Hello,

We are a university robotics club and need one domestic service robot for this season: a wheeled robot that carries an arm and a head. It will fetch and hand over household objects in furnished flats, on dry, level floors. Today's tasks need one hand; two-handed ones may follow.

It must handle objects of up to 1 kg and 75 mm across, reach at least 600 mm from the shoulder, and work at tables and worktops 0.7 to 0.9 m high. It should drive at 0.8 m/s and also move sideways along a worktop without turning. With the arm hanging it may take up 650 mm in width and 700 mm in length. It must stay under 1.9 m tall and 70 kg, because two of us lift it into a van.

People will talk to it, so its face should show when it listens or speaks. The head should look 80 degrees to each side, 50 down and 25 up. Visitors will pull at it: a 60 N tug at the shoulder must not tip it.

We own 20 V, 5 Ah power-tool packs and their chargers. It should run for one hour at an average of 120 W. Our 14-inch laptop (320 x 225 x 22 mm, 2.3 kg) rides along and must come off without tools. A helper walking behind needs a stop button between 0.8 and 1.1 m high. It must cut the drives, and only a deliberate reset may bring them back.

We have 15,000 euros for parts and outside work. We maintain it ourselves with hand tools and a plain teaching workshop, so damaged pieces must be replaceable one at a time.

We understand that you can call on casting, moulding, welding, machining, sheet work, composites, printing and electronics assembly, and on the usual catalogue suppliers.

Regards,
The club's hardware lead

The designer's answer:

**A tall body on a small footprint**

The brief pulls two ways: the hand and face belong at a person's height, but the base may cover only 650 by 700 mm. So I keep the weight low and make everything above the electronics slim.

Sideways travel rules out two driven wheels with castors. Four steered wheels would do it, but with eight motors. Four 152 mm mecanum wheels need four, so I take those, 464 mm apart across and 430 mm along. Their 24 V gearmotors run here on 20 V, and on 16 V or so from nearly empty packs. A 26:1 gearbox, good for 120 rpm at 24 V, would then leave 0.64 m/s. I take 17:1, which still turns the wheels at 122 rpm on 16 V: π × 0.152 × 122 / 60 = 0.97 m/s. Full packs would allow 1.2 m/s, so the motor controllers limit the speed to 0.8 m/s. Accelerating 60 kg at 1 m/s² asks 60 × 0.076 / 4 = 1.1 N m of each wheel, against 5 × 17 / 26 = 3.3 N m lasting from its gearmotor. I leave out suspension; on a level floor it would only add parts and let the tall body sway.

A central mass resists tipping over the front wheels with 60 × 9.81 × 0.215 = 127 N m. The first shoulder axis is 1,297 mm up, so the robot tips at about 98 N fore and aft, and at about 105 N sideways. A steady level pull at the shoulder, straight ahead or sideways, can therefore not exceed 110 N, and I size the structure for that.

With no suspension, two diagonal wheels may carry everything, 294 N each. The wheel's middle lies 44 mm from the outer bearing, so the 12 mm C45 axle sees 294 × 44 / 170 = 76 MPa. That leaves out side forces at the tread and the notch at the pressed bearing; fatigue must be worked out with both before release. Two flanged bearings in a milled block carry it, and an Oldham coupling keeps the wheel load off the gearmotor.

The deck is 10 mm 6061 plate, laser-cut, drilled and tapped. Above the gearboxes 23 mm remain, and two 40 x 20 mm steel bars go there. Together they are nearly four times as stiff in bending as the 500 mm wide deck.

**Fixed column or lift**

A lifting shoulder would reach the floor, but the brief asks for tables, and a lift would spend money that the arm needs. I fix the second shoulder axis at about 1,280 mm. The arm reaches 366 mm to the elbow and 352 mm on to the fingertips, 718 mm in all. At a 0.7 m table the drop is 580 mm, which leaves √(718² − 580²) = 423 mm forward.

The column is a 50 x 50 x 3 mm 6063 tube between two 20 mm bars drilled at 12.5 mm pitch, so the club can bolt things on in small steps of height. The weakest section is at the lower cable port: 110 N × 852 mm / 5,600 mm³ = 17 MPa, without counting the bars, against about 170 MPa at yield. A milled plug and two bent gussets tie the foot to the deck.

**Seven axes for one kilogram**

Seven axes let the elbow move aside while the hand stays level. Held straight out, 1 kg asks 9.81 × 0.70 = 6.9 N m of the shoulder. I estimate 16 N m more for the arm itself, to be confirmed by weighing, so about 23 N m. Bus servos with 6 or 9 N m at stall cannot do that. The three shoulder and upper-arm axes and the elbow therefore get 75 mm strain-wave modules, 12 N m lasting and 30 N m peak.

The budget stops me from using modules throughout. The forearm roll gets a smaller one, 3.6 N m lasting. The wrist bend carries 9.81 × 0.19 = 1.9 N m of payload and about 1 N m of hand. Its servo has 3 N m lasting, so there is little to spare. Overheated, it would tip out a cup, so a stronger one must follow once the hand is weighed. The last roll servo only turns the hand, because a 30 x 41 x 5 mm crossed-roller bearing takes the weight.

The budget also settles one arm now. The shoulder plate has a finished module seat on each side, so a second arm needs no new plate.

The links are milled from 6061, since each joins two precise faces at an angle and castings would need patterns for a single set. Every module is centred by a spigot, clocked by a dowel and held by screws. The upper arm is a 25 x 50 mm tube, glued and cross-bolted. The gripper is bought: it opens 85 mm, and its worm drive holds the grip without power.

**A head that people can face**

Pan and tilt use 6 N m servos with 2 N m lasting. I guess the head at 1.3 kg with its centre 0.1 m from the tilt axis, so 1.3 N m. Two thin ball bearings carry the turntable, so the pan servo does not carry the head's weight. A polyurethane buffer ends the tilt both ways if power fails. The depth camera sits above two LED rings and an LED mouth.

The head shell, back cover and arm covers are nylon powder prints. Moulds for one set would eat the budget, and a broken cover can be reprinted alone. Folded pieces are laser-cut 5052 sheet, which a plain workshop can copy.

**Power and stopping**

One pack holds 100 Wh, short of the 120 Wh asked. Two hold 200 Wh, and slide out backwards from latching docks. All drives at their ratings draw an estimated 36 A, and the two 30 A pack fuses allow the 60 A peak if the packs share it evenly, so both must go in equally charged.

The stop button sits behind the column, 978 mm up. It drops a self-holding relay and a contactor, and only the reset button restores them. Brakes in the modules would hold the arm but cost more. Instead, relays lay resistors across the dead supplies, so the wheels brake and the arm sinks slowly. A sinking arm can trap a hand, so all modules down to the elbow must have spring-applied brakes after all. The helper must be able to release them with the drives dead, since a locked arm can pin someone too. The scanner and computers stay on.

Power and data rise inside the column. Flat cables join the arm modules through their slip rings, and one thin cable runs outside to the gripper, through snap-in eyes. A loop of loom follows the head.

**Building and mending**

Each wheel drive is built on the bench and bolted under the deck. Column, cage and chest follow; then the arm grows outward, each link taking its dowels and next module before it is screwed on. The neck and head come last, followed only by the batteries. The cage stays open, so fuses and plugs are in reach, and the laptop stands in a lipped tray under one strap.

**Check against the brief**

- Mass: an estimated 60 kg against 70; to be weighed.
- Height: met, about 1.68 m against 1.9 at the highest head position.
- Footprint: met against 650 by 700 mm. With the arm hanging it is at most about 595 mm wide, with the gripper's cable turned outward. It is 608 mm long with the head level and about 696 mm with the head fully down, where the microphone's foam leaves only 4 mm to spare.
- Reach and table heights: met, 718 mm against 600, and 423 mm forward of the shoulder at the lowest table, with the arm straight and the hand sloping down.
- Object width: met, 85 mm against 75.
- Payload: missed as a lasting load at full stretch, where 23 N m exceeds the lasting 12 and only the 30 N m peak covers it for seconds. With the upper arm hanging and the forearm level, the shoulder and elbow need an estimated 6.5 N m, and the wrist bend 2.9 of its lasting 3 N m. The swing and spread modules must both grow beyond 23 N m lasting, since the spread module carries the same arm when it reaches out sideways, and brakes and a stronger wrist servo add weight. How far beyond, the weighing must show.
- Speed: met by calculation, as even nearly empty packs allow 0.97 m/s against 0.8; to be tested, also sideways.
- Tug: with 1 kg held out in front, (127 − 23) / 1.3 = 80 N against 60. I assume a central mass, but column, arm and head stand ahead of the middle. With the mass centre more than 43 mm ahead the robot fails, and weight must move back. To be worked out, then tested by weighing each wheel.
- Head: met, 90 degrees each way, 63 down and 33 up, where the buffer stops it, against 80, 50 and 25. The face lights can show listening and speaking once their software is written.
- Running time: 200 Wh nominal against 120; to be tested.
- Stop button and reset: height met, 978 mm against 800 to 1,100. Cutting the drives and the reset aren't shown yet, as the power board's relay circuit is still to be drawn, and then tested.
- Laptop: met, no tools.
- Single-piece repair: met for bolted pieces; missed for glued ones, chiefly the upper-arm tube with its two ends. Its sockets must be slit and clamp it instead, over an inner spacer that lets the arm's flat cable through.
- Budget: not costed. One arm, wrist servos and no moulds serve it; brakes and larger modules strain it, so quotes must come before any order.

Some weak spots remain. The fingertips stop about 560 mm above the floor. The arm sinks when power goes, until the brakes are in; below the elbow it may sag even then. That stays open: the loaded wrist must be tried without power, and needs a brake too if it sags. An uneven floor unloads a wheel. The wrist and neck servos are unsealed. Software must keep the arm off the column, chest and neck, which lie within its joint ranges.

The model that follows has none of the changes to the arm yet. Next come:

1. Arm drives, with their brakes and the helper's way to release them: weigh, calculate, choose, redraw the pieces round them, and check width, mass and tug again. This holds up release.
2. Prices for everything. These hold it up too.
3. Axle fatigue, the mass centre and the power board's relay circuit: work out the first two and draw the third. They hold up release as well.
4. Tube sockets: work out how far their slit walls can close on the tube, and what bending the clamp then holds. They hold up only their own orders.

design.py (build123d, millimetres) builds the pieces and their assembly, and ends with product, the parts list, where each made piece names the folder of its shop programs. Part 1 of 5:

FILE: design.py
"""A domestic service robot: mecanum base, column, one seven-axis arm and a pan-tilt head with an LED face.

x is the robot's left, y its back, z up.
"""

import math
from functools import cache

from build123d import *


# ---------------------------------------------------------------- Screws and their holes

PITCH = {2.5: 0.45, 3: 0.5, 4: 0.7, 5: 0.8, 6: 1.0}
CLEAR = {2.5: 2.9, 3: 3.4, 4: 4.5, 5: 5.5, 6: 6.6}
COUNTERBORE = {2.5: 5.2, 3: 6.5, 4: 8, 5: 9.2}
CAP_HEAD = {2.5: (4.5, 2), 3: (5.5, 2.5), 4: (7, 3), 5: (8.5, 4), 6: (10, 5)}  # ISO 4762: head, key
BUTTON_HEAD = {2.5: (4.7, 1.4, 1.5), 3: (5.7, 1.65, 2), 4: (7.6, 2.2, 2.5), 5: (9.5, 2.75, 3), 6: (10.5, 3.3, 4)}  # ISO 7380: head, height, key
CLINCH = {4: (5.4, 7.9), 5: (6.4, 8.7)}  # self-clinching nuts: hole, body
LEAD_IN, PORT = 0.4, 25  # PORT: the hole of a grommet
PRESS, JOURNAL_PRESS, BUSH_PRESS = 0.02, 0.01, 0.03  # interference of outer rings (N7) and dowels, of inner rings (k6), and of bushes
PILOT_H, PILOT_DEPTH, PILOT_PLAY = 2, 2.4, 0.03  # a spigot's height, its seat's depth, and how far it lies under that seat's bore
DOWEL = {2: (6, 3), 3: (8, 4), 4: (10, 4)}  # ISO 2338: length, and how far it stands out
PLUG_DEPTH, UNIT_PLUG, USB_PLUG, FLAT_PLUG, FLAT_WAY = 6, (11, 13), (5.5, 13), (13, 6), (16, 8)  # keyed plugs, and the slot that the flat cable's passes

# The way that a screw's shank points
DOWN, UP = Rot(0, 0, 0), Rot(180, 0, 0)
PLUS_X, MINUS_X = Rot(0, -90, 0), Rot(0, 90, 0)
PLUS_Y, MINUS_Y = Rot(90, 0, 0), Rot(-90, 0, 0)
HALF_TURN, QUARTER = Rot(0, 0, 180), Rot(0, 0, 90)
SIDES = (1, -1)
HANGING = (Align.CENTER, Align.CENTER, Align.MAX)
AXES = {"x": (1, 0, 0), "y": (0, 1, 0), "z": (0, 0, 1)}
CUT, KEEP = Mode.SUBTRACT, Mode.INTERSECT


def seats(way, *points):
    """Screw seats at these points, all pointing one way."""
    return [Pos(*p) * way for p in points]


def ring(seat, circle, count, start=0):
    """Seats evenly round a bolt circle."""
    return [seat * Rot(0, 0, start + 360 * k / count) * Pos(circle / 2, 0, 0) for k in range(count)]


def on(frames, pattern):
    """A pattern repeated on one frame or several."""
    return [f * p for f in (frames if isinstance(frames, list) else [frames]) for p in pattern]


def past(pattern, distance):
    """A pattern moved on along its shanks."""
    return [p * Pos(0, 0, -distance) for p in pattern]


def dowels(pattern, d):
    """Where the dowels of a pattern stand."""
    return past(pattern, DOWEL[d][0] - DOWEL[d][1])


def backs(pattern, grip):
    """Where the nuts of a pattern sit."""
    return [p * UP for p in past(pattern, grip)]


# ---------------------------------------------------------------- Base

WHEEL_R, TRACK, WHEELBASE = 76, 464, 430
ROLLERS, ROLLER_CIRCLE, ROLLER_L, ROLLER_ANGLE = 15, 67, 52, 45
WHEEL_GAP, WHEEL_PLATE_T, WHEEL_DISC, WHEEL_BORE, WHEEL_BOLTS = 42, 1.5, 120, 28.6, 47.6
DECK_TOP, DECK_T, DECK_NOSE_R, DECK_W, DECK_WAIST = 135, 10, 305, 500, 404
DECK_UNDER = DECK_TOP - DECK_T - WHEEL_R  # above the axle
CHASSIS_RAIL = (40, 20, 530)  # steel, to stiffen the deck under the column in the 23 mm left above the motors
CHASSIS_RAIL_X = 92

# One drive along its axle, from the middle of the wheel inward
WHEEL_FACE = WHEEL_GAP / 2 + WHEEL_PLATE_T
AXLE_D, AXLE_END, AXLE_TAIL, AXLE_FLAT = 12, -3, -90, 5.2
HUB_END, HUB_BACK, HUB_FLANGE_T = -2, -38, 10
KEY_W, KEY_L, KEY_X, KEY_FLOOR, KEY_TOP = 4, 25, -20, 3.5, 7.8  # DIN 6885 A
COLLAR_T, BEARING_D, BEARING_W, BEARING_FLANGE, END_PLAY = 2, 28, 8, 1.5, 0.1  # F6001
BLOCK_T, BLOCK_W = 30, 56
BLOCK_OUT = HUB_BACK - COLLAR_T - BEARING_FLANGE
BLOCK_IN = BLOCK_OUT - BLOCK_T
CLIP_X, CLIP_T = BLOCK_IN - BEARING_FLANGE - END_PLAY, 1.2  # DIN 6799 10
AXLE_SHOULDER = (HUB_BACK - COLLAR_T - BEARING_W, CLIP_X + BEARING_W)
COUPLING_X, COUPLING_L, OLDHAM_D = -91, 30, 30
MOTOR_FACE, MOTOR_L, MOTOR_PILOT, MOTOR_BOLTS, MOTOR_BRACKET_T = -112, 114, 32, 42, 4

DECK = Pos(0, 0, DECK_TOP)
DRIVES = [Pos(sx * TRACK / 2, sy * WHEELBASE / 2, WHEEL_R) * Rot(0, 0, 90 - 90 * sx) for sy in (-1, 1) for sx in SIDES]
HANDS = (1, -1, -1, 1)  # the upper rollers form an X
MOTORS = [at * Rot(90 - 90 * hand, 0, 0) for at, hand in zip(DRIVES, HANDS)]  # their sockets face the middle of the deck
motor_socket = Pos(MOTOR_FACE - MOTOR_L + 6.5, 18, 0) * MINUS_Y
wheel_screws = ring(Pos(WHEEL_FACE, 0, 0) * MINUS_X, WHEEL_BOLTS, 6, 30)
block_screws = seats(DOWN, *[(BLOCK_OUT - BLOCK_T / 2, s * 19, DECK_UNDER + DECK_T) for s in SIDES])
motor_screws = ring(Pos(MOTOR_FACE + MOTOR_BRACKET_T, 0, 0) * MINUS_X, MOTOR_BOLTS, 4, 45)
bracket_screws = seats(UP, *[(MOTOR_FACE + 25, s * 20, DECK_UNDER - MOTOR_BRACKET_T) for s in SIDES])
coupling_screws = seats(UP, *[(COUPLING_X + s * 8, 0, -AXLE_FLAT - 8) for s in SIDES])
axle_bearings = [Pos(BLOCK_OUT, 0, 0) * MINUS_X, Pos(BLOCK_IN - END_PLAY, 0, 0) * PLUS_X]
axle_washer = Pos(HUB_END, 0, 0) * MINUS_X
CHASSIS_RAILS = [Pos(s * CHASSIS_RAIL_X, 0, DECK_TOP - DECK_T) for s in SIDES]
chassis_screws = seats(UP, *[(0, y, -CHASSIS_RAIL[1]) for y in (-250, -85, 135, 250)])

SCANNER_W, SCANNER_H, SCANNER_DROP, CRADLE_T, CRADLE_W, CRADLE_L = 60, 87, 36, 3, 76, 64
SCANNER = Pos(0, -262, DECK_TOP - SCANNER_DROP)
scanner_screws = ring(Pos(0, 0, -CRADLE_T) * UP, 40 * math.sqrt(2), 4, 45)
scanner_sockets = seats(MINUS_Y, *[(s * 10, SCANNER_W / 2, 12) for s in SIDES])  # 12 V, Ethernet
cradle_screws = seats(UP, *[(sx * 57, sy * 18, SCANNER_DROP - DECK_T - CRADLE_T) for sx in SIDES for sy in SIDES])

# ---------------------------------------------------------------- Column, from the middle of its front edge on the deck

COLUMN_Y, TUBE, TUBE_WALL, TUBE_L = -172, 50, 3, 1190
RAIL, RAIL_L, RAIL_X = 20, 1195, 35
HOLE_FIRST, HOLE_PITCH, HOLE_COUNT = 10, 12.5, 95
FOOT_W, FOOT_H, FOOT_T = 116, 175, 4
GUSSET_T, GUSSET_ANGLE, GUSSET_L, GUSSET_EDGE = 4, 48, 188, 55
CLEAT, CLEAT_L = 16, 150
PLUG, PLUG_H = 43.6, 172
STOP_Z, STOP_BOX, STOP_DEPTH = 843, 50, 64
COLUMN_PORTS = (310, 365, 1070, 1153)  # ways for the cables in its back
SLEEVE_D, SLEEVE_L = 8, TUBE - TUBE_WALL  # keeps each rail bolt from crushing the tube

COLUMN = Pos(0, COLUMN_Y, DECK_TOP)
RAILS = [COLUMN * Pos(s * RAIL_X, 0, 0) for s in SIDES]
rail_bolts = seats(PLUS_X, *[(-RAIL_X - RAIL / 2, RAIL / 2, HOLE_FIRST + (k + 0.5) * HOLE_PITCH) for k in (15, 39, 63, 87)])
column_ports = seats(MINUS_Y, *[(0, TUBE, z) for z in COLUMN_PORTS])
plug_screws = seats(UP, *[(sx * 12, TUBE / 2 + sy * 12, -DECK_T) for sx in SIDES for sy in SIDES])
foot_screws = seats(PLUS_Y, *[(s * 12, -GUSSET_T - FOOT_T, z) for s in SIDES for z in (87, 160)])
GUSSET_R = 5
GUSSETS = {s: Pos(s * GUSSET_EDGE, GUSSET_R, 0) * Rot(0, 0, s * GUSSET_ANGLE) * Pos(0, -GUSSET_R, 0) for s in SIDES}  # inner face of the slanted web
CLEATS = [GUSSETS[s] * Pos(s * (GUSSET_L / 2 - 4), 0, 0) for s in SIDES]
cleat_screws = seats(DOWN, *[(s * 45, CLEAT / 2, CLEAT) for s in SIDES])
gusset_screws = seats(PLUS_Y, *[(x, -GUSSET_T, CLEAT / 2) for x in (-64, 0, 64)])
STOP = Pos(0, TUBE, STOP_Z) * MINUS_Y
stop_screws = seats(DOWN, *[(0, s * (STOP_BOX / 2 + 6), 2) for s in SIDES])
RESET_AT = Pos(-STOP_BOX / 2, 0, STOP_DEPTH / 2) * PLUS_X

# ---------------------------------------------------------------- Cage, from the front face of its front uprights

CAGE_Y, CAGE_W, CAGE_H, CAGE_SPAN, CAGE_T, CAGE_R = -24, 404, 400, 171, 3, 4
UPRIGHT_FLANGE, UPRIGHT_FOOT, UPRIGHT_HEAD, UPRIGHT_H, UPRIGHT_LUG = 40, 62, 32, 392, 28
CAGE_PITCH, FLANGE_HOLE_X, SIDE_HOLE_Y = 40, 24, 19
FLANGE_HOLES = [43 + k * CAGE_PITCH for k in range(9)]
SIDE_HOLES = [63 + k * CAGE_PITCH for k in range(9)]
SHELF_W, SHELF_LIP, LIP_HOLE = 384, 28, 17
SHELF_Z = (FLANGE_HOLES[2] + LIP_HOLE, FLANGE_HOLES[5] + LIP_HOLE)
LAPTOP, TRAY_Z, TRAY_LIP, STRAP_Z, STRAP_W, STRAP_T = (320, 22, 225), 103, 30, 190, 25, 1.5
TOP_FRONT, TOP_RIM = 47, 26  # the flanges of the cage's top
BOLT_X = CAGE_W / 2 - FLANGE_HOLE_X
EAR, EAR_T = 10, 2

CAGE = Pos(0, CAGE_Y, DECK_TOP)
UPRIGHTS = {s: [CAGE * Pos(s * CAGE_W / 2, y, 0) for y in (0, CAGE_SPAN)] for s in SIDES}
upright_screws = {s: seats(DOWN, *[(-s * 22, y, CAGE_T) for y in (21.5, 34.5)]) for s in SIDES}
SHELVES = [CAGE * Pos(0, 0, z) for z in SHELF_Z]
shelf_front_bolts = seats(PLUS_Y, *[(s * BOLT_X, 0, -LIP_HOLE) for s in SIDES])
shelf_rear_bolts = seats(MINUS_Y, *[(s * BOLT_X, CAGE_SPAN + 2 * CAGE_T, -LIP_HOLE) for s in SIDES])
top_front_bolts = seats(PLUS_Y, *[(s * BOLT_X, -CAGE_T, FLANGE_HOLES[-1]) for s in SIDES])
top_side_bolts = {s: seats(MINUS_X if s > 0 else PLUS_X, *[(s * (CAGE_W / 2 + CAGE_T), y + SIDE_HOLE_Y, SIDE_HOLES[-1]) for y in (0, CAGE_SPAN)]) for s in SIDES}
top_rim_holes = [Pos(0, CAGE_SPAN / 2, 0) * top_side_bolts[s][0] for s in SIDES]
TRAY = CAGE * Pos(0, CAGE_SPAN + 2 * CAGE_T, TRAY_Z)
laptop_sockets = seats(PLUS_X, *[(-LAPTOP[0] / 2, LAPTOP[1] / 2, z) for z in (210, 187)])  # Ethernet, USB

# Bought units in the cage: length between the ears, width, height, number of sockets, and place
CONTROLLER, CONTROLLERS = (60, 44, 24, 4), [CAGE * Pos(s * 26, y, 0) * Rot(0, 0, turn) for y, turn in ((42, 90), (127, -90)) for s in SIDES]
CONVERTER, CONVERTER_AT = (120, 60, 80, 2), Pos(155, 87, 0) * Rot(0, 0, -90)
SMALL_CONVERTER, SMALL_CONVERTER_AT = (74, 60, 32, 2), Pos(-155, 87, 0) * QUARTER
COMBINER, COMBINER_AT = (60, 44, 30, 4), Pos(-80, 38, 0)
CONTACTOR, CONTACTOR_AT = (48, 48, 62), Pos(-76, 126, 0) * QUARTER
RESISTOR, RESISTOR_AT = (50, 28, 16, 1), Pos(78, 146, 0)
DUMP_RESISTOR = DECK * Pos(0, -70, 0) * QUARTER  # the deck cools it, well away from the packs
SWITCH, SWITCH_AT = (150, 90, 28, 5), Pos(5, 68, 0)
COMPUTER, COMPUTER_AT = (95, 65, 30, 4), Pos(-140, 87, 0) * QUARTER
FUSE_BLOCK, FUSE_BLOCK_AT = (80, 36, 30, 5), Pos(54, 140, 0)
POWER_BOARD, POWER_BOARD_AT, BOARD_T, STANDOFF_L = (150, 110), Pos(40, 69, 0), 1.6, 10
POWER_PLUGS = {
    "plus": (-64, -12), "to contactor": (-64, 6), "from contactor": (7, 9), "minus": (-64, 30),
    **{f"wheel {k + 1}": (13 * k - 39, 45) for k in range(4)}, "neck": (28, 45), "arm": (48, 45), "brake": (35, -17.5), "24 V in": (42, -30), "24 V out": (42, -44), "dump": (55.5, -18),
    "logic": (-56, -45), "scanner": (-28, -46), "stop": (-24, -26), "state": (0, -26), "coil": (0, -44), "contacts": (9, -30),
}
SHELF_PORT, DECK_PORTS = Pos(-20, 145, 0), ((45, -65), (-45, -65), (24, 170), (-24, 170))
deck_ports = seats(DOWN, *[(*port, 0) for port in DECK_PORTS])
POD = (36, 22, 74)
HUB_AT, MAIN_SWITCH_AT = (CAGE * Pos(-BOLT_X, 0, FLANGE_HOLES[k] + CAGE_PITCH / 2) for k in (3, 6))
pod_bolts = seats(PLUS_Y, *[(0, -POD[1] + 4, s * CAGE_PITCH / 2) for s in SIDES])
hub_sockets = seats(MINUS_X, *[(POD[0] / 2, -POD[1] / 2, 9 * k) for k in range(-3, 4)])  # 5 V, and six ports
hub_uplink = Pos(-POD[0] / 2, -POD[1] / 2, 0) * PLUS_X
main_switch_terminals = seats(MINUS_X, *[(POD[0] / 2, -POD[1] / 2, s * 12) for s in SIDES])
contactor_studs = seats(DOWN, *[(0, s * 12, CONTACTOR[2]) for s in SIDES])
contactor_sockets = on(Rot(0, 0, -50), seats(PLUS_Y, *[(0, -CONTACTOR[1] / 2, z) for z in (36, 22)]))  # coil, auxiliary contacts
DOCKS, DOCK, BATTERY = [CAGE * Pos(s * 98, 90, 0) for s in SIDES], (70, 110, 8), (76, 116, 74)
DOCK_HEAD = BATTERY[1] / 2 + 12  # the terminals in front of the pack
LATCH_X, LATCH_ROOT, LATCH_Y, LATCH_TIP, LATCH_T, THUMB, BARB = (25, 35), 12, 50, 76, 3, 20, 0.8
dock_screws = seats(DOWN, *[(0, s * 35, DOCK[2] - 2) for s in SIDES])
dock_socket = Pos(0, -DOCK_HEAD, 14) * PLUS_Y
power_board_posts = seats(DOWN, *[(sx * (POWER_BOARD[0] / 2 - 5), sy * (POWER_BOARD[1] / 2 - 5), 0) for sx in SIDES for sy in SIDES], (15, 32, 0), (-26, -10, 0))
EARTH_POST = power_board_posts[1]


def ear_screws(size):
    return seats(DOWN, *[(s * (size[0] + EAR) / 2, 0, EAR_T) for s in SIDES])


def front_sockets(size):
    length, width, height, count = size
    return seats(PLUS_Y, *[(length * ((k + 1) / (count + 1) - 0.5), -width / 2, height - 15) for k in range(count)])


def top_sockets(size):
    length, _, height, count = size
    return seats(DOWN, *[(length * ((k + 0.5) / count - 0.5), 0, height) for k in range(count)])


LOWER_UNITS = ((CONVERTER_AT, CONVERTER), (SMALL_CONVERTER_AT, SMALL_CONVERTER), (COMBINER_AT, COMBINER), (CONTACTOR_AT, CONTACTOR), (RESISTOR_AT, RESISTOR))
UPPER_UNITS = ((CONVERTER_AT, CONVERTER), (SWITCH_AT, SWITCH), (COMPUTER_AT, COMPUTER), (FUSE_BLOCK_AT, FUSE_BLOCK))
lower_unit_screws, upper_unit_screws = ([seat for at, size in units for seat in on(at, ear_screws(size))] for units in (LOWER_UNITS, UPPER_UNITS))

# ---------------------------------------------------------------- Chest, from the shoulder plate's front face at the height of the first axis

CHEST_Y, CHEST_W, CHEST_DEPTH, CHEST_T = -90, 158, 125, 2
BULKHEAD_T, BULKHEAD_Z, CHEST_HOLE = 10, (-40, 22.5), 89  # the lower bulkhead sits at that hole of the rails
SHOULDER_PLATE_T, SHOULDER_X, WING_TIP, WING_H = 8, 132, 176, 76
SIDE_LOW, SIDE_HIGH, RETURN_L = -45, 38, 21
BACK_DEPTH, BACK_WALL = 100, 3
LOOM_PORT, LOOM_D, TOOL_CABLE_D, CLIP_HOLE, CLIP_REACH, CLIP_BAND = (60, -53), 14, 4, CHEST_HOLE + 3, 20, 0.8
POST_L, POST_D, POST_WALL = 45, 12, 3
COLUMN_FRONT = COLUMN_Y - CHEST_Y
BULKHEAD_W = CHEST_W - 2 * CHEST_T
NECK_Z = BULKHEAD_Z[1] + BULKHEAD_T / 2 + POST_L
TORSO = [(0, -182), (62, -182, 40), (76, -100, 80), (82, -WING_H / 2, 34), (WING_TIP, -WING_H / 2), (WING_TIP, WING_H / 2 + 2), (112, WING_H / 2 + 6, 30), (84, 84, 20), (0, 84)]
BACK_SEAM, SEAM = -85, 0.8

CHEST = Pos(0, CHEST_Y, DECK_TOP + HOLE_FIRST + CHEST_HOLE * HOLE_PITCH - BULKHEAD_Z[0])
BULKHEADS = [Pos(0, 0, z) for z in BULKHEAD_Z]
bulkhead_screws = seats(PLUS_Y, *[(s * RAIL_X, COLUMN_FRONT, 0) for s in SIDES])
torso_screws = seats(MINUS_Y, *[(x, SHOULDER_PLATE_T, 0) for x in (-55, 0, 55)])
side_screws = seats(MINUS_X, *[(CHEST_W / 2, y, 0) for y in (-78, -22)])
front_screws = seats(MINUS_X, (CHEST_W / 2, -CHEST_DEPTH + 15, 0))
LEFT_AND_RIGHT = [Rot(0, 0, 0), Rot(0, 180, 0)]
loom_ports = seats(DOWN, *[(s * LOOM_PORT[0], LOOM_PORT[1], BULKHEAD_T / 2) for s in SIDES])
CLIPS = [COLUMN * Pos(0, RAIL, HOLE_FIRST + CLIP_HOLE * HOLE_PITCH) * side * Pos(RAIL_X, 0, 0) for side in LEFT_AND_RIGHT]
clip_bolt = Pos(0, -RAIL, 0) * PLUS_Y
post_screws = seats(DOWN, *[(s * 59, y, NECK_Z + 6) for s in SIDES for y in (-112, -32)])
back_screws = seats(PLUS_Y, *[(s * x, 0, z) for s in SIDES for x, z in ((68, 66), (58, -125), (WING_TIP - 10, 27), (WING_TIP - 10, -27))])
wing_holes = seats(PLUS_Y, *[(s * 88, 0, k * HOLE_PITCH) for s in SIDES for k in range(-1, 3)])
wing_caps = [Rot(0, 90 - 90 * s, 0) * Pos(WING_TIP, SHOULDER_PLATE_T, 0) for s in SIDES]
SPEAKER, SPEAKER_AT = (70, 70, 45, 1), Pos(0, SHOULDER_PLATE_T, -112) * MINUS_Y * QUARTER
ARM_DRIVER, ARM_DRIVER_AT = (90, 44, 30, 6), Pos(0, SHOULDER_PLATE_T, 53) * MINUS_Y * HALF_TURN
chest_unit_screws = on(SPEAKER_AT, ear_screws(SPEAKER)) + on(ARM_DRIVER_AT, ear_screws(ARM_DRIVER))

# ---------------------------------------------------------------- Arm

SPREAD_POSE, ROLL_POSE, GRIP_POSE = 3.8, -45, -65
LARGE, SMALL = (75, 60, 54, 4), (58, 48, 34, 3)  # modules: diameter, length, bolt circle, screw
OUTPUT_L, CABLE_BORE, BOND_GAP = 12, 20, 0.2
CASE_PILOT = {LARGE: 34, SMALL: CABLE_BORE}  # seats of the spigots; an output's is the cable's bore
PLUG_HOLE = 15  # lets the flat cable's plug out of the arm's tube
MILL_R = 8  # inside corners of the links
LINK_T, SHOULDER_OUT, SHOULDER_DROP, UPPER_ARM = 8, 79, 17, 366
A2_CASE, A4_CASE = 29, 32  # the cases' faces, inward of the arm's line
A3_TOP, A5_TOP, SKIRT, SKIRT_T, LINK_DISC = -46, -44, 16, 2.5, 80
SKIRT_HOLE, SKIRT_HOLE_X = 5.5, 6
CRADLE_RIM, CRADLE_R, CRADLE_END = -19, 11, 3.5
ARM_TUBE, ARM_TUBE_WALL, ARM_TUBE_R, SOCKET_W, SOCKET_DEPTH = (25, 50), 2, 3.5, 36, 24
SOCKET_L, ELBOW_LINK_L, TUBE_BOLT_Y = 42, 118, 12
# The wrist is two open servos between cheeks
WRIST_FLANGE_T, WRIST_CUP, WRIST_CUP_DEPTH, WRIST_CHANNEL, WRIST_HANG, YOKE_T = 6, (43, 50), 25, 3, 19, 3
ROLL_RING, RING_SHOULDER, ROLL_HOUSING_W, TONGUE_W, TONGUE_R = (30, 41, 5), 38, 53, 31, 2.5  # crossed-roller bearing, and its housing
CLAMP_T, RETAINER_W, RETAINER_PITCH, NIP = 2, 50, 35, 0.15  # steel plates that clamp its rings, and how far the rings stand out of their seats
YOKE_SCREW_X, YOKE_DOWEL_X, YOKE_DOWEL_Z, ROLL_DOWEL_L, LASER_PLAY = 22.5, 13, 7.5, 10, 0.2
BUS_D, WRIST_FUSE, SMALL_CLIP = 4, (7, 18), (2.5, 8, 6)  # the servos' lead; its fuse's diameter and length; its clips' screw, reach and width
COUPLING_D, COUPLING_T, GRIPPER_PILOT = 75, 6, 31.5
COVER_WALL, COVER_BOSS = 2.5, 10
CAP_RIM, CAP_H, CAP_LAP, LINK_CORNER = [(0, 33), (19, 28), (32, 16), (37, 0), (33, -22), (24, -44), (12, -56), (0, -58)], 27, 7, 16

# Bus servos: width, nose, tail and height; the horn stands on z = 0, the tail points to +y
SERVO, BEND_SERVO = (40, 13, 48, 41), (34, 13.5, 45, 44)
SERVO_W, _, SERVO_TAIL, SERVO_H = SERVO
BEND_W, _, BEND_TAIL, BEND_H = BEND_SERVO
HORN_D, HORN_T, HORN_CIRCLE, HORN_PILOT, SHIM_D, SHIM_T = 28, 3.5, 22, 10, 33.5, 0.5
FLOAT_HOLE = CLEAR[3]  # lets a servo's case find its place behind a shaft that has bearings of its own
JOURNAL_END = HORN_T + SHIM_T
horn_holes = ring(Pos(0, 0, HORN_T), HORN_CIRCLE, 4, 45)
horn_dowel = Pos(HORN_CIRCLE / 2, 0, JOURNAL_END) * UP


def servo_face_holes(size):
    return seats(DOWN, *[(s * (size[0] / 2 - 8), size[2] - y, 0) for s in SIDES for y in (16, 5)])


def servo_back_holes(size):
    return backs(servo_face_holes(size), size[3])


def servo_idler(size):
    return Pos(0, 0, -size[3]) * UP


def servo_sockets(size):
    """The bus comes in at one flank and goes on from the other."""
    return [Pos(s * size[0] / 2, size[2] - 15, -size[3] / 2) * way for s, way in zip(SIDES, (MINUS_X, PLUS_X))]


def case_holes(size):
    return ring(UP, size[2], 6, 30)


def output_holes(size):
    return ring(Pos(0, 0, size[1]), size[2], 6, 30)


def output_face(size):
    return Pos(0, 0, size[1]) * UP


def dowel_seat(size):
    """On a module's face, between two of its screws."""
    return Pos(size[2] / 2, 0, 0)


def side_socket(size):
    return Pos(-size[0] / 2, 0, 5) * PLUS_X * QUARTER


def output_socket(size):
    return Pos(0, 0, size[1] + PILOT_H) * QUARTER


end_way = Pos(0, -9, 0) * UP  # through the plate that a case lies on
end_socket = end_way * Pos(0, 0, PILOT_H)

SHOULDER_SEAT = CHEST * Pos(-SHOULDER_X, 0, 0)
SHOULDER = SHOULDER_SEAT * Rot(0, -SPREAD_POSE, 0)
A1 = PLUS_Y
ARM_IN_SHOULDER = Pos(-SHOULDER_OUT, -LARGE[1] - LINK_T / 2, -SHOULDER_DROP)
ARM = SHOULDER * ARM_IN_SHOULDER
A2 = Pos(A2_CASE, 0, 0) * PLUS_X
A3 = Pos(0, 0, A3_TOP) * UP
SOCKET = ARM * Pos(0, 0, A3_TOP - LARGE[1])
ELBOW = ARM * Pos(0, 0, -UPPER_ARM)
A4 = Pos(A4_CASE, 0, 0) * PLUS_X
A5 = Pos(0, 0, A5_TOP) * UP
WRIST_FLOOR = BEND_TAIL + WRIST_CHANNEL
WRIST_TOP = WRIST_FLOOR + WRIST_FLANGE_T
WRIST = ELBOW * Pos(0, 0, A5_TOP - SMALL[1] - WRIST_TOP) * Rot(0, 0, 90 + ROLL_POSE)
A5_OUTPUT = Pos(0, 0, WRIST_TOP + SMALL[1]) * UP
A6 = Pos(0, -BEND_H / 2, 0) * PLUS_Y
A7 = Pos(0, 0, -WRIST_HANG - SERVO_H) * UP * HALF_TURN
YOKE_GAP = BEND_H + 2 * HORN_T
RING_Z = JOURNAL_END + CLAMP_T
RETAINER_Z = RING_Z + ROLL_RING[2]
ROLL_HOUSING_T = RETAINER_Z - NIP
COUPLING_Z = RETAINER_Z + CLAMP_T + 0.5
TOOL = WRIST * A7 * Rot(0, 0, GRIP_POSE - 90)
GRIPPER_IN_TOOL = Pos(0, 0, COUPLING_Z + COUPLING_T)
GRIPPER = TOOL * GRIPPER_IN_TOOL
ARM_TUBE_L = UPPER_ARM + A3_TOP - LARGE[1] - SOCKET_L - ELBOW_LINK_L + 2 * SOCKET_DEPTH
ARM_TUBE_AT = SOCKET * Pos(0, 0, SOCKET_DEPTH - SOCKET_L)
LARGE_FACES = [face for case, output in ((SHOULDER_SEAT * A1, SHOULDER * A1), (ARM * A2,) * 2, (ARM * A3,) * 2, (ELBOW * A4,) * 2) for face in (case, output * output_face(LARGE))]
SMALL_FACES = [ELBOW * A5, WRIST * A5_OUTPUT * output_face(SMALL)]

a1_case_screws = past(on(A1, case_holes(LARGE)), -SHOULDER_PLATE_T)
a1_output_screws = past(on(A1, output_holes(LARGE)), -4)
a2_case_screws = past(on(A2, case_holes(LARGE)), -4)
a2_output_screws = past(on(A2, output_holes(LARGE)), -4)
a3_case_screws = past(on(A3, case_holes(LARGE)), -4)
a3_output_screws = [p for p in ring(Pos(0, 0, -4) * UP, LARGE[2], 6, 30) if abs(p.position.X) > 1]
a4_case_screws = past(on(A4, case_holes(LARGE)), -4)
a4_output_screws = past(on(A4, output_holes(LARGE)), -4)
a5_case_screws = past(on(A5, case_holes(SMALL)), -2.8)
a5_output_screws = past(on(A5_OUTPUT, output_holes(SMALL)), -2.8)
socket_bolts = seats(MINUS_X, *[(SOCKET_W / 2, s * TUBE_BOLT_Y, SOCKET_DEPTH / 2 - SOCKET_L) for s in SIDES])
elbow_bolts = seats(PLUS_X, *[(-SOCKET_W / 2, s * TUBE_BOLT_Y, ELBOW_LINK_L - SOCKET_DEPTH / 2) for s in SIDES])
SHOULDER_COVER = Pos(0, -LARGE[1] - LINK_T, 0) * PLUS_Y
shoulder_cover_screws = seats(DOWN, *[(s * 18, -s * 4, 6) for s in SIDES])
DISC_T = LINK_T + 1
UPPER_CAP = Pos(A2_CASE - LARGE[1] - DISC_T, 0, 0) * PLUS_X * Rot(0, 0, -90)
ELBOW_CAP = Pos(A4_CASE - LARGE[1] - DISC_T, 0, 0) * PLUS_X * Rot(0, 0, -90)
cap_screws = seats(DOWN, *[(s * 15, 0, 6) for s in SIDES])
SOCKET_COVER = Pos(SOCKET_W / 2, 0, -25.5) * MINUS_X * QUARTER
socket_cover_screws = seats(DOWN, *[(s * 20, 5, 4) for s in SIDES])
elbow_cover_screws = seats(MINUS_X, *[(A4_CASE + LINK_T + 6, s * 18, 11) for s in SIDES])
wrist_side_screws = past(on(A6, servo_face_holes(BEND_SERVO) + servo_back_holes(BEND_SERVO)), (BEND_H - WRIST_CUP[1]) / 2)
WRIST_COVER = Pos(WRIST_CUP[0] / 2, 0, 34) * MINUS_X * QUARTER
wrist_cover_screws = seats(DOWN, *[(s * 12, 0, 4) for s in SIDES])
a6_horn_screws = past(on(A6, horn_holes), -YOKE_T)
YOKE_FACES = [Pos(0, s * YOKE_GAP / 2, 0) * way for s, way in zip(SIDES, (MINUS_Y, PLUS_Y))]  # of the roll housing: the bush's side, the horn's side
yoke_screws = [Pos(s * YOKE_SCREW_X, 0, RETAINER_Z / 2) * face for face in past(YOKE_FACES, -YOKE_T) for s in SIDES]
yoke_dowels = [Pos(s * YOKE_DOWEL_X, 0, YOKE_DOWEL_Z) * face for face in YOKE_FACES for s in SIDES]
roll_servo_screws = past(servo_face_holes(SERVO)[1::2], -JOURNAL_END)
retainer_screws = seats(UP, *[(sx * RETAINER_PITCH / 2, sy * RETAINER_PITCH / 2, 3) for sx in SIDES for sy in SIDES])
a7_horn_screws = past(horn_holes, -12)
# The lead to the roll servo is clipped on both sides of the bend: by its fuse to the wrist housing, and to the back of the roll servo
FUSE_CLIP = Pos(-WRIST_CUP[0] / 2, 12, (A6 * servo_sockets(BEND_SERVO)[1]).position.Z + SMALL_CLIP[1]) * MINUS_Y * QUARTER
LEAD_CLIP = Pos((A7 * servo_back_holes(SERVO)[3]).position) * Rot(0, 0, 225) * PLUS_Y
FUSE_AT, LEAD_AT = (clip * Pos(SMALL_CLIP[1], d / 2 + CLIP_BAND, z) for clip, d, z in ((FUSE_CLIP, WRIST_FUSE[0], -5), (LEAD_CLIP, BUS_D, 0)))
small_clip_screw = Pos(0, 2 * CLIP_BAND, 0) * MINUS_Y
gripper_dowel = Pos(25, 0, 0)
gripper_screws = seats(DOWN, *[(sx * 10, sy * 30, 4) for sx in SIDES for sy in SIDES])

# Gripper, from its base toward the fingertips: the pivots of one finger as (across, along)
GRIPPER_BASE, GRIPPER_L, OPENING, PAD_W = (118, 50, 30), 127, 85, 22
CRANK_PIVOT, INNER_PIVOT, CRANK_END, FINGER_LINK = Vector(30, 38.5), Vector(12, 45), Vector(55.5, 37), Vector(36, 45)
OUTER_TIP, INNER_TIP = CRANK_PIVOT + FINGER_LINK, INNER_PIVOT + FINGER_LINK
PALM_T, LINK_PLATE, WORM_Z, GRIPPER_MOTOR_Y, FINGER_STROKE = 20, (10.2, 13.2), 17, 14.5, 45
FINGERS = [GRIPPER, GRIPPER * HALF_TURN]
gripper_socket = Pos(GRIPPER_BASE[0] / 2, 0, 10) * MINUS_X


def pin_seats(*points):
    return seats(PLUS_Y, *[(p.X, 0, p.Y) for p in points])


# ---------------------------------------------------------------- Neck and head

PAN_POSE, TILT_POSE = 25, 10
NECK_Y, NECK_PLATE_T, NECK_PLATE_W = -89, 6, 130
PAN_BEARING, HOUSING_D, HOUSING_TOP = (30, 42, 7), 62, 27  # 6806
TABLE_D, TABLE_T, TABLE_TOP = 116, 8, 38
TILT_Z, NECK_GAP, NECK_T, NECK_W = 100, 72, 12, 44
HEAD_BRACKET_T, BUSH_D, BUSH_BORE, BUSH_FLANGE = 4, 8, 6, 1
PIVOT_L, PIVOT_SEAT = 20, 4  # the tilt pivot's shoulder, and how far it goes into the hub
TILT_STOPS, STOP_DROP, STOP_POST, BUFFER_D, BUFFER_L, STOP_ARM = (-33, 63), 27, 10, 18, 12, 31
FACE_AHEAD, FACE_ABOVE, FACE_T, HEAD_DEPTH, HEAD_WALL, HEAD_MOUNT_Y = 60, 94, 2, 92, 3, 79
FACE_RIM = [(0, 69), (55, 69), (98, 64), (130, 45), (145, 3), (133, -38), (102, -60), (52, -72), (0, -79)]
EYE_X, EYE_Z, EYE_D, EYE_BORE = 101, 2, 70, 28
MOUTH_RIM = [(0, -77), (60, -58, 3), (60, 0, 3), (0, 0)]
CAMERA, CAMERA_Z, CAMERA_KNOB_X = (172, 34, 26), 44, 68
MICROPHONE_Z, CREST_Z = 80, 82
EYE_RING, EYE_LEDS, EYE_PLUG = 44, 16, 30
MOUTH_COLUMNS, MOUTH_PITCH, MOUTH_PLUG = (3, 4, 5, 6, 6, 7, 6, 6, 5, 4, 3), 10, -7  # LEDs in each column
LIP_MIDDLE, LIP_CORNER = (-16, -66), (-28, -44)  # the upper and the lower lip
FACE_BOARD, BOARD_GAP = (70, 44), 4
FACE_INLET, FACE_OUTLETS = (28, 6), [(x, -16) for x in (-21, -8, 5)]

NECK = CHEST * Pos(0, NECK_Y, NECK_Z)
PAN = NECK * Rot(0, 0, PAN_POSE)
TILT_SERVO = Pos(SERVO_H - NECK_GAP / 2, 0, TILT_Z) * MINUS_X * Rot(0, 0, -90)
TILT = PAN * Pos(0, 0, TILT_Z) * Rot(TILT_POSE, 0, 0)
HORN_X = SERVO_H - NECK_GAP / 2 + HORN_T
HUB_L = NECK_GAP / 2 - 1.5 - HORN_X - HEAD_BRACKET_T
HUB_FACE = HORN_X + HEAD_BRACKET_T + HUB_L
TILT_HORN = Pos(0, 0, -TILT_Z) * TILT_SERVO
POST_END = HORN_X - 2
FACE_IN_TILT = Pos(0, -FACE_AHEAD, FACE_ABOVE)
FACE = TILT * FACE_IN_TILT
pan_servo_screws = past(servo_face_holes(SERVO), -NECK_PLATE_T)
housing_screws = seats(UP, *[(sx * 24, sy * 10, 0) for sx in SIDES for sy in SIDES])
table_screws = past(horn_holes, -15.5)
NECK_UPRIGHTS = [Rot(0, 0, 90 - 90 * s) * Pos(NECK_GAP / 2, 0, TABLE_TOP) for s in SIDES]
neck_screws = seats(UP, *[(NECK_T / 2, s * 12, -TABLE_T) for s in SIDES])
neck_dowels = seats(UP * QUARTER, *[(NECK_T / 2, s * 18, 0) for s in SIDES])
tilt_servo_screws = past(on(TILT_SERVO, servo_back_holes(SERVO)), -NECK_T)
TILT_STOP = Pos(0, 0, TILT_Z - STOP_DROP)
stop_post_screw = Pos(NECK_GAP / 2 + NECK_T, 0, 0) * MINUS_X
tilt_horn_screws = ring(Pos(HORN_X + 20, 0, 0) * MINUS_X, HORN_CIRCLE, 4, 45)
head_screws = seats(PLUS_Y, *[(x, HEAD_MOUNT_Y, z) for x in (-28, -12) for z in (-24, 20)])
face_screws = seats(PLUS_Y, *[(s * x, -FACE_T, z) for s in SIDES for x, z in ((100, 49), (102, -46))])
ON_FACE = Pos(0, -FACE_T - BOARD_GAP, 0) * PLUS_Y
EYES = [ON_FACE * Pos(s * EYE_X, EYE_Z, 0) for s in SIDES]
eye_posts = ring(DOWN, 60, 2, 45)
mouth_posts = seats(DOWN, *[(s * 54, z, 0) for s in SIDES for z in (-6, -53)])
FACE_BOARD_AT = Pos(0, BOARD_GAP, -38) * MINUS_Y
face_board_posts = seats(DOWN, *[(sx * (FACE_BOARD[0] / 2 - 4), sy * (FACE_BOARD[1] / 2 - 4), 0) for sx in SIDES for sy in SIDES])
cradle_face_screws = seats(PLUS_Y, *[(s * 41, -FACE_T, 17) for s in SIDES])
camera_screws = seats(MINUS_Y, *[(s * 45, CAMERA[1], CAMERA_Z) for s in SIDES])
HEAD_PORT = Pos(80, 55, -74) * UP  # where the loom enters
microphone_screws = seats(UP, *[(0, y, MICROPHONE_Z - 20) for y in (41, 55)])
camera_socket, microphone_socket = Pos(0, CAMERA[1] - 3, CAMERA_Z) * MINUS_Y, Pos(0, 88, MICROPHONE_Z) * MINUS_Y


# ---------------------------------------------------------------- Features


def outline(corners):
    """A closed sketch through corners (u, v), or (u, v, radius) where they are rounded."""
    with BuildSketch() as sketch:
        Polygon(*[c[:2] for c in corners], align=None)
        for u, v, radius in (c for c in corners if len(c) == 3):
            fillet(sketch.vertices().sort_by_distance((u, v, 0))[0], radius)
    return sketch.sketch


def both(half):
    """The corners of a symmetric outline, from those of its right half. Points on a straight middle stretch drop out."""
    ends = [c for c, nearby in ((half[0], half[1]), (half[-1], half[-2])) if c[0] == 0 and c[1] == nearby[1]]
    half = [c for c in half if c not in ends]
    return half + [(-c[0], *c[1:]) for c in reversed(half) if c[0]]


def panel(u0, u1, v0, v1, radius=0):
    """A rectangular sketch."""
    return outline([(u, v, radius) if radius else (u, v) for u, v in ((u0, v0), (u1, v0), (u1, v1), (u0, v1))])


def hull(*circles):
    """A sketch drawn tight round two circles (u, v, radius)."""
    (u0, v0, r0), (u1, v1, r1) = circles
    heading, spread = math.atan2(v1 - v0, u1 - u0), math.acos((r0 - r1) / math.hypot(u1 - u0, v1 - v0))
    touch = [(u + r * math.cos(heading + s * spread), v + r * math.sin(heading + s * spread)) for (u, v, r), s in zip((circles[0], circles[1], circles[1], circles[0]), (-1, -1, 1, 1))]
    with BuildSketch() as sketch:
        Polygon(*touch, align=None)
        for u, v, r in circles:
            with Locations((u, v)):
                Circle(r)
    return sketch.sketch


def plane(axis, at):
    """The sketch plane across an axis: (y, z) across x, (x, z) across y, (x, y) across z."""
    return {"x": Plane.YZ.offset(at), "y": Plane.XZ.offset(-at), "z": Plane.XY.offset(at)}[axis]


def prism(axis, start, end, sketch, mode=Mode.ADD):
    extrude(plane(axis, start) * sketch, amount=end - start, dir=AXES[axis], mode=mode)


def rod(axis, start, end, d, at=(0, 0), mode=Mode.ADD):
    with BuildSketch() as sketch:
        with Locations(at):
            Circle(d / 2)
    prism(axis, start, end, sketch.sketch, mode)


def turned(axis, corners, mode=Mode.ADD):
    """Revolves corners (along the axis, diameter)."""
    section = Plane((0, 0, 0), x_dir=AXES[axis], z_dir=AXES["z"] if axis == "y" else (0, -1, 0)) * outline([(c[0], c[1] / 2, *c[2:]) for c in corners])
    revolve(section, Axis((0, 0, 0), AXES[axis]), mode=mode)


def drill(pattern, d, depth, start=0, mode=CUT):
    """A round hole along each shank of a pattern; with Mode.ADD, a boss."""
    with Locations(*past(pattern, start)):
        Cylinder(d / 2, depth, align=HANGING, mode=mode)


def tap(pattern, d, depth, start=0):
    """A blind tapped hole; its core hole runs on for three pitches."""
    drill(pattern, d, depth, start)
    drill(pattern, round(d - PITCH[d], 2), 3 * PITCH[d], start + depth)


def counterbore(pattern, d, grip, reach):
    """A clearance hole under each seat, and room for the head above it."""
    drill(pattern, CLEAR[d], grip)
    drill(pattern, COUNTERBORE[d], reach, -reach)


def pocket(mouth, floor, sketch):
    """A pocket along z with a lead-in round its mouth."""
    prism("z", min(mouth, floor), max(mouth, floor), sketch, CUT)
    extrude(plane("z", mouth + math.copysign(LEAD_IN, floor - mouth)) * sketch, amount=LEAD_IN, dir=(0, 0, mouth - floor), taper=-45, mode=CUT)


def pilot_seat(face, d, depth=PILOT_DEPTH):
    """A bored seat for a spigot, with its lead-in."""
    drill([face], d, depth)
    with Locations(face):
        Cone(d / 2 - LEAD_IN, d / 2 + LEAD_IN, 2 * LEAD_IN, align=HANGING, mode=CUT)


def spigot(root, tip, seat):
    """The corners of a turned spigot, from its end to its root."""
    d = seat - PILOT_PLAY
    return [(tip, 0), (tip, d - 2 * LEAD_IN), (tip + math.copysign(LEAD_IN, root - tip), d), (root, d)]


def slot(seat, length, width, depth):
    reach = (length - width) / 2
    extrude(seat * hull((-reach, 0, width / 2), (reach, 0, width / 2)), amount=depth, dir=-Plane(seat).z_dir, mode=CUT)


def dowel_slot(seat, d):
    """Takes the free end of a dowel: it sets the angle, and leaves the centring to the spigot."""
    slot(seat * UP, d + 1, d + PILOT_PLAY, DOWEL[d][1] + 0.5)


def dowel_pair(pair, d):
    """Takes the free ends of two dowels: a hole sets the place, and a slot in line with it the angle."""
    drill([pair[0] * UP], d + PILOT_PLAY, 2 * DOWEL[d][1])
    dowel_slot(pair[1], d)


def sockets(pattern, plug=UNIT_PLUG):
    with Locations(*pattern):
        Box(*plug, PLUG_DEPTH, align=HANGING, mode=CUT)


def screw_heads(pattern, d):
    """The sunk heads of a bought unit's own screws."""
    head, key = CAP_HEAD[d]
    drill(pattern, head + 1, 1)
    drill(pattern, head, 1, mode=Mode.ADD)
    drill(pattern, key, 1)


def fold(middle, outward, inward, width, t, radius, angle, corners):
    """An edge flange on sheet metal. middle: of the edge, on the face inside the bend. corners run from (width / 2, 0) round to (-width / 2, 0)."""
    edge = Plane(middle, x_dir=Vector(outward).cross(Vector(inward)), z_dir=inward)
    revolve(edge * Plane.XZ * panel(-width / 2, width / 2, -t, 0), Axis(edge.from_local_coords((0, 0, radius)), edge.x_dir), angle)
    flange = edge.location * Pos(0, 0, radius) * Rot(angle, 0, 0) * Pos(0, 0, -radius)
    extrude(flange * outline([(-width / 2, 0), (width / 2, 0), *corners]), amount=t, dir=-Plane(flange).z_dir)
    return flange


def tab(width, length, radius=3):
    """The corners of a plain flange."""
    return [(width / 2, length, radius), (-width / 2, length, radius)]


def contour(half, inset=0.0, size=1.0):
    """A smooth closed curve through a symmetric rim, drawn in by inset and then shrunk to size about its middle."""
    low, high, wide = min(v for _, v in half), max(v for _, v in half), max(u for u, _ in half)
    middle, across, up = (low + high) / 2, size * (1 - inset / wide), size * (1 - 2 * inset / (high - low))
    return Wire([Edge.make_spline([Vector(u * across, middle + (v - middle) * up) for u, v in both(half)], periodic=True)])


DOME = ((0, 1), (0.3, 0.985), (0.58, 0.92), (0.8, 0.8), (0.94, 0.62), (1, 0.42))  # height and size of the sections of a cover


def dome(half, height, wall=0.0, rows=DOME):
    """The body of a cover that stands on z = 0; with wall, the room inside it."""
    foot = -0.5 if wall else 0
    return Solid.make_loft([Pos(0, 0, foot + (height - wall - foot) * h) * contour(half, wall, size) for h, size in rows])


def hollow(room, pattern, boss, reach=60):
    """Hollows a cover, and leaves a boss round each of its screws."""
    with BuildPart() as cavity:
        add(room)
        drill(pattern, boss, 2 * reach, -reach)
    add(cavity.part, mode=CUT)


# ---------------------------------------------------------------- Standard parts


def hex_socket(top, key, depth):
    with BuildSketch() as sketch:
        RegularPolygon(key / 2, 6, major_radius=False)
    prism("z", top - depth, top, sketch.sketch, CUT)


@cache
def make_cap_screw(d, length):
    head, key = CAP_HEAD[d]
    with BuildPart() as p:
        turned("z", [(-length, 0), (-length, 0.8 * d), (0.1 * d - length, d), (0, d), (0, head), (0.9 * d, head), (d, head - 0.2 * d), (d, 0)])
        hex_socket(d, key, 0.55 * d)
    return p.part


@cache
def make_button_screw(d, length):
    head, height, key = BUTTON_HEAD[d]
    with BuildPart() as p:
        turned("z", [(-length, 0), (-length, 0.8 * d), (0.1 * d - length, d), (0, d), (0, head), (0.2 * height, head), (0.7 * height, 0.75 * head), (height, 0.45 * head), (height, 0)])
        hex_socket(height, key, 0.6 * height)
    return p.part


@cache
def make_set_screw():
    with BuildPart() as p:
        turned("z", [(-8, 0), (-8, 3.8), (-7.4, 5), (0, 5), (0, 0)])
        hex_socket(0, 2.5, 3)
    return p.part


@cache
def make_shoulder_screw(shoulder):
    """A 6 mm shoulder with an M5 thread."""
    with BuildPart() as p:
        turned("z", [(-shoulder - 8, 0), (-shoulder - 8, 4), (-shoulder - 7.5, 5), (-shoulder, 5), (-shoulder, BUSH_BORE - 0.04), (0, BUSH_BORE - 0.04), (0, 10), (4.5, 10), (4.5, 0)])
        hex_socket(4.5, 3, 2.5)
    return p.part


@cache
def make_bush(length):
    """ISO 3547 with a flange; length is over all."""
    d, end = BUSH_D + BUSH_PRESS, BUSH_FLANGE - length
    with BuildPart() as p:
        turned("z", [(BUSH_FLANGE, BUSH_BORE), (BUSH_FLANGE, 12), (0, 12), (0, d), (end + LEAD_IN, d), (end, d - 2 * LEAD_IN), (end, BUSH_BORE)])
    return p.part


@cache
def make_dowel(d, length=None):
    length = length or DOWEL[d][0]
    with BuildPart() as p:
        turned("z", [(0, 0), (0, 0.8 * d), (0.1 * d, d), (length - 0.1 * d, d), (length, 0.8 * d), (length, 0)])
    return p.part


@cache
def make_lock_nut():
    with BuildPart() as p:
        with BuildSketch():
            RegularPolygon(4, 6, major_radius=False)
        extrude(amount=4.7)
        turned("z", [(4.7, 0), (4.7, 7.5), (6.2, 6.4), (6.2, 0)])
        rod("z", 0, 6.2, 5, mode=CUT)
    return p.part


@cache
def make_clinch_nut(d):
    hole, body = CLINCH[d]
    with BuildPart() as p:
        turned("z", [(-0.9, d), (-0.9, hole), (0, hole), (0, body), (2, body), (2, d)])
    return p.part


@cache
def make_grommet(bore, wall):
    lip = PORT + 3
    with BuildPart() as p:
        turned("z", [(1.5, bore), (1.5, lip, 1), (0, lip), (0, PORT), (-wall, PORT), (-wall, lip), (-wall - 1.5, PORT - 1), (-wall - 1.5, bore)])
    return p.part


@cache
def make_cable_clip(d, bolt=5, reach=CLIP_REACH, width=12):
    """A P-clip, as in DIN 3016: a band round the cable, and a doubled tab under the bolt."""
    half, middle = width / 2, (reach, d / 2 + CLIP_BAND)
    with BuildPart() as p:
        prism("y", 0, 2 * CLIP_BAND, panel(-half, reach, -half, half))
        rod("z", -half, half, d + 2 * CLIP_BAND, middle)
        rod("z", -half, half, d, middle, CUT)
        rod("y", 0, 2 * CLIP_BAND, CLEAR[bolt], mode=CUT)
    return p.part


@cache
def make_line_fuse():
    d, length = WRIST_FUSE
    with BuildPart() as p:
        turned("z", [(0, 0), (0, d, 0.5), (length - 4, d), (length, BUS_D + 1), (length, 0)])
    return p.part


@cache
def make_sleeve(bore, outside, start, end):
    """A washer, insert, standoff or bearing ring."""
    with BuildPart() as p:
        turned("z", [(start, bore), (start, outside), (end, outside), (end, bore)])
    return p.part

# ---------------------------------------------------------------- Base


@cache
def make_deck():
    waist, side, notch = DECK_WAIST / 2, DECK_W / 2, SCANNER.position.Y + CRADLE_L / 2 + 4
    with BuildPart() as p:
        rod("z", -DECK_T, 0, 2 * DECK_NOSE_R)
        prism("z", -DECK_T, 0, outline(both([(waist, -DECK_NOSE_R - 5), (waist, -152, 8), (side, -130, 10), (side, 140, 10), (waist, 154, 8), (waist, DECK_NOSE_R + 5)])), KEEP)
        prism("z", -DECK_T, 0, panel(-CRADLE_W / 2, CRADLE_W / 2, -DECK_NOSE_R - 10, notch, 4), CUT)
        with Locations(DECK.inverse()):
            drill(on(DRIVES, block_screws) + on(COLUMN, plug_screws), CLEAR[6], DECK_T)
            drill(on(CHASSIS_RAILS, chassis_screws), 6, DECK_T, CHASSIS_RAIL[1])
            drill(on(DRIVES, bracket_screws) + [s for side in SIDES for s in on(UPRIGHTS[side], upright_screws[side])] + on(on(COLUMN, CLEATS), cleat_screws), 5, 30)
            drill(on(SCANNER, cradle_screws) + on(CONTROLLERS, ear_screws(CONTROLLER)) + on(DUMP_RESISTOR, ear_screws(RESISTOR)) + on(DOCKS, dock_screws), 4, 30)
        drill(deck_ports, PORT, DECK_T)  # motor and scanner leads
    return p.part


@cache
def make_chassis_rail():
    width, height, length = CHASSIS_RAIL
    with BuildPart() as p:
        prism("y", -length / 2, length / 2, panel(-width / 2, width / 2, -height, 0))
        drill(chassis_screws, CLEAR[6], height)
    return p.part


@cache
def make_bearing_block():
    with BuildPart() as p:
        prism("x", BLOCK_IN, BLOCK_OUT, outline(both([(BLOCK_W / 2, -22, 14), (BLOCK_W / 2, DECK_UNDER)])))
        rod("x", BLOCK_IN, BLOCK_OUT, BEARING_D, mode=CUT)  # H7: the outer rings slide in, and their flanges locate the axle
        chamfer([e for e in p.edges().filter_by(GeomType.CIRCLE) if abs(e.radius - BEARING_D / 2) < PRESS and e.is_closed], LEAD_IN)
        tap(block_screws, 6, 17, DECK_T)
    return p.part


@cache
def make_axle_bearing_outer():
    back = BEARING_FLANGE - BEARING_W
    with BuildPart() as p:
        turned("z", [(BEARING_FLANGE - 0.3, 17.2), (BEARING_FLANGE - 0.3, 24), (BEARING_FLANGE, 24), (BEARING_FLANGE, 30.5), (0, 30.5), (0, BEARING_D - 0.01), (back + 0.3, BEARING_D - 0.01), (back, BEARING_D - 0.6), (back, 17.2)])
    return p.part


@cache
def make_axle():
    """Each bearing is pressed on by its inner ring, from its own end, up to the shoulder between them."""
    d, journal, collar = AXLE_D - 0.02, AXLE_D + JOURNAL_PRESS, HUB_BACK - COLLAR_T
    end, groove = d - 2 * LEAD_IN, CLIP_X - CLIP_T - 0.1
    outboard, inboard = AXLE_SHOULDER
    with BuildPart() as p:
        turned("x", [(AXLE_END, 0), (AXLE_END, end), (AXLE_END - LEAD_IN, d), (collar, d), (collar - 1, journal), (outboard, journal), (outboard, 16), (inboard, 16), (inboard, journal),
                     (CLIP_X + 1, journal), (CLIP_X, d), (CLIP_X, 10), (groove, 10), (groove, d), (AXLE_TAIL + LEAD_IN, d), (AXLE_TAIL, end), (AXLE_TAIL, 0)])
        prism("z", -AXLE_D, -KEY_FLOOR, key_outline(), CUT)
        prism("z", -AXLE_D, -AXLE_FLAT, panel(AXLE_TAIL, AXLE_TAIL + 12, -AXLE_D, AXLE_D), CUT)
        tap([Pos(AXLE_END, 0, 0) * MINUS_X], 5, 11)
    return p.part


def key_outline():
    reach = (KEY_L - KEY_W) / 2
    return hull((KEY_X - reach, 0, KEY_W / 2), (KEY_X + reach, 0, KEY_W / 2))


@cache
def make_key():
    with BuildPart() as p:
        prism("z", -KEY_FLOOR - KEY_W, -KEY_FLOOR, key_outline())
    return p.part


@cache
def make_axle_clip():
    with BuildPart() as p:
        turned("z", [(0, 10), (0, 20), (CLIP_T, 20), (CLIP_T, 10)])
        prism("z", 0, CLIP_T, outline([(0, -4.2), (11, -5), (11, 5), (0, 4.2)]), CUT)
    return p.part


@cache
def make_hub():
    pilot, back = WHEEL_BORE - 0.1, -WHEEL_FACE - HUB_FLANGE_T
    with BuildPart() as p:
        turned("x", [(HUB_END, AXLE_D), (HUB_END, pilot - 2), (HUB_END - 1, pilot), (-WHEEL_FACE, pilot), (-WHEEL_FACE, 58), (back, 58), (back, 32), (HUB_BACK + 1, 32), (HUB_BACK, 30),
                     (HUB_BACK, AXLE_D + 2 * LEAD_IN), (HUB_BACK + LEAD_IN, AXLE_D)])
        prism("x", HUB_BACK, HUB_END, panel(-KEY_W / 2, KEY_W / 2, -KEY_TOP, 0), CUT)  # DIN 6885
        drill(wheel_screws, 5, HUB_FLANGE_T, 2 * WHEEL_FACE)
    return p.part


@cache
def make_coupling():
    with BuildPart() as p:
        turned("x", [(COUPLING_X + s * x, d) for s, steps in ((1, 1), (-1, -1)) for x, d in ((2, OLDHAM_D - 1), (2, OLDHAM_D), (COUPLING_L / 2, OLDHAM_D), (COUPLING_L / 2, AXLE_D + 0.02))[::steps]])
        drill(coupling_screws, 5, 12, -3)
    return p.part
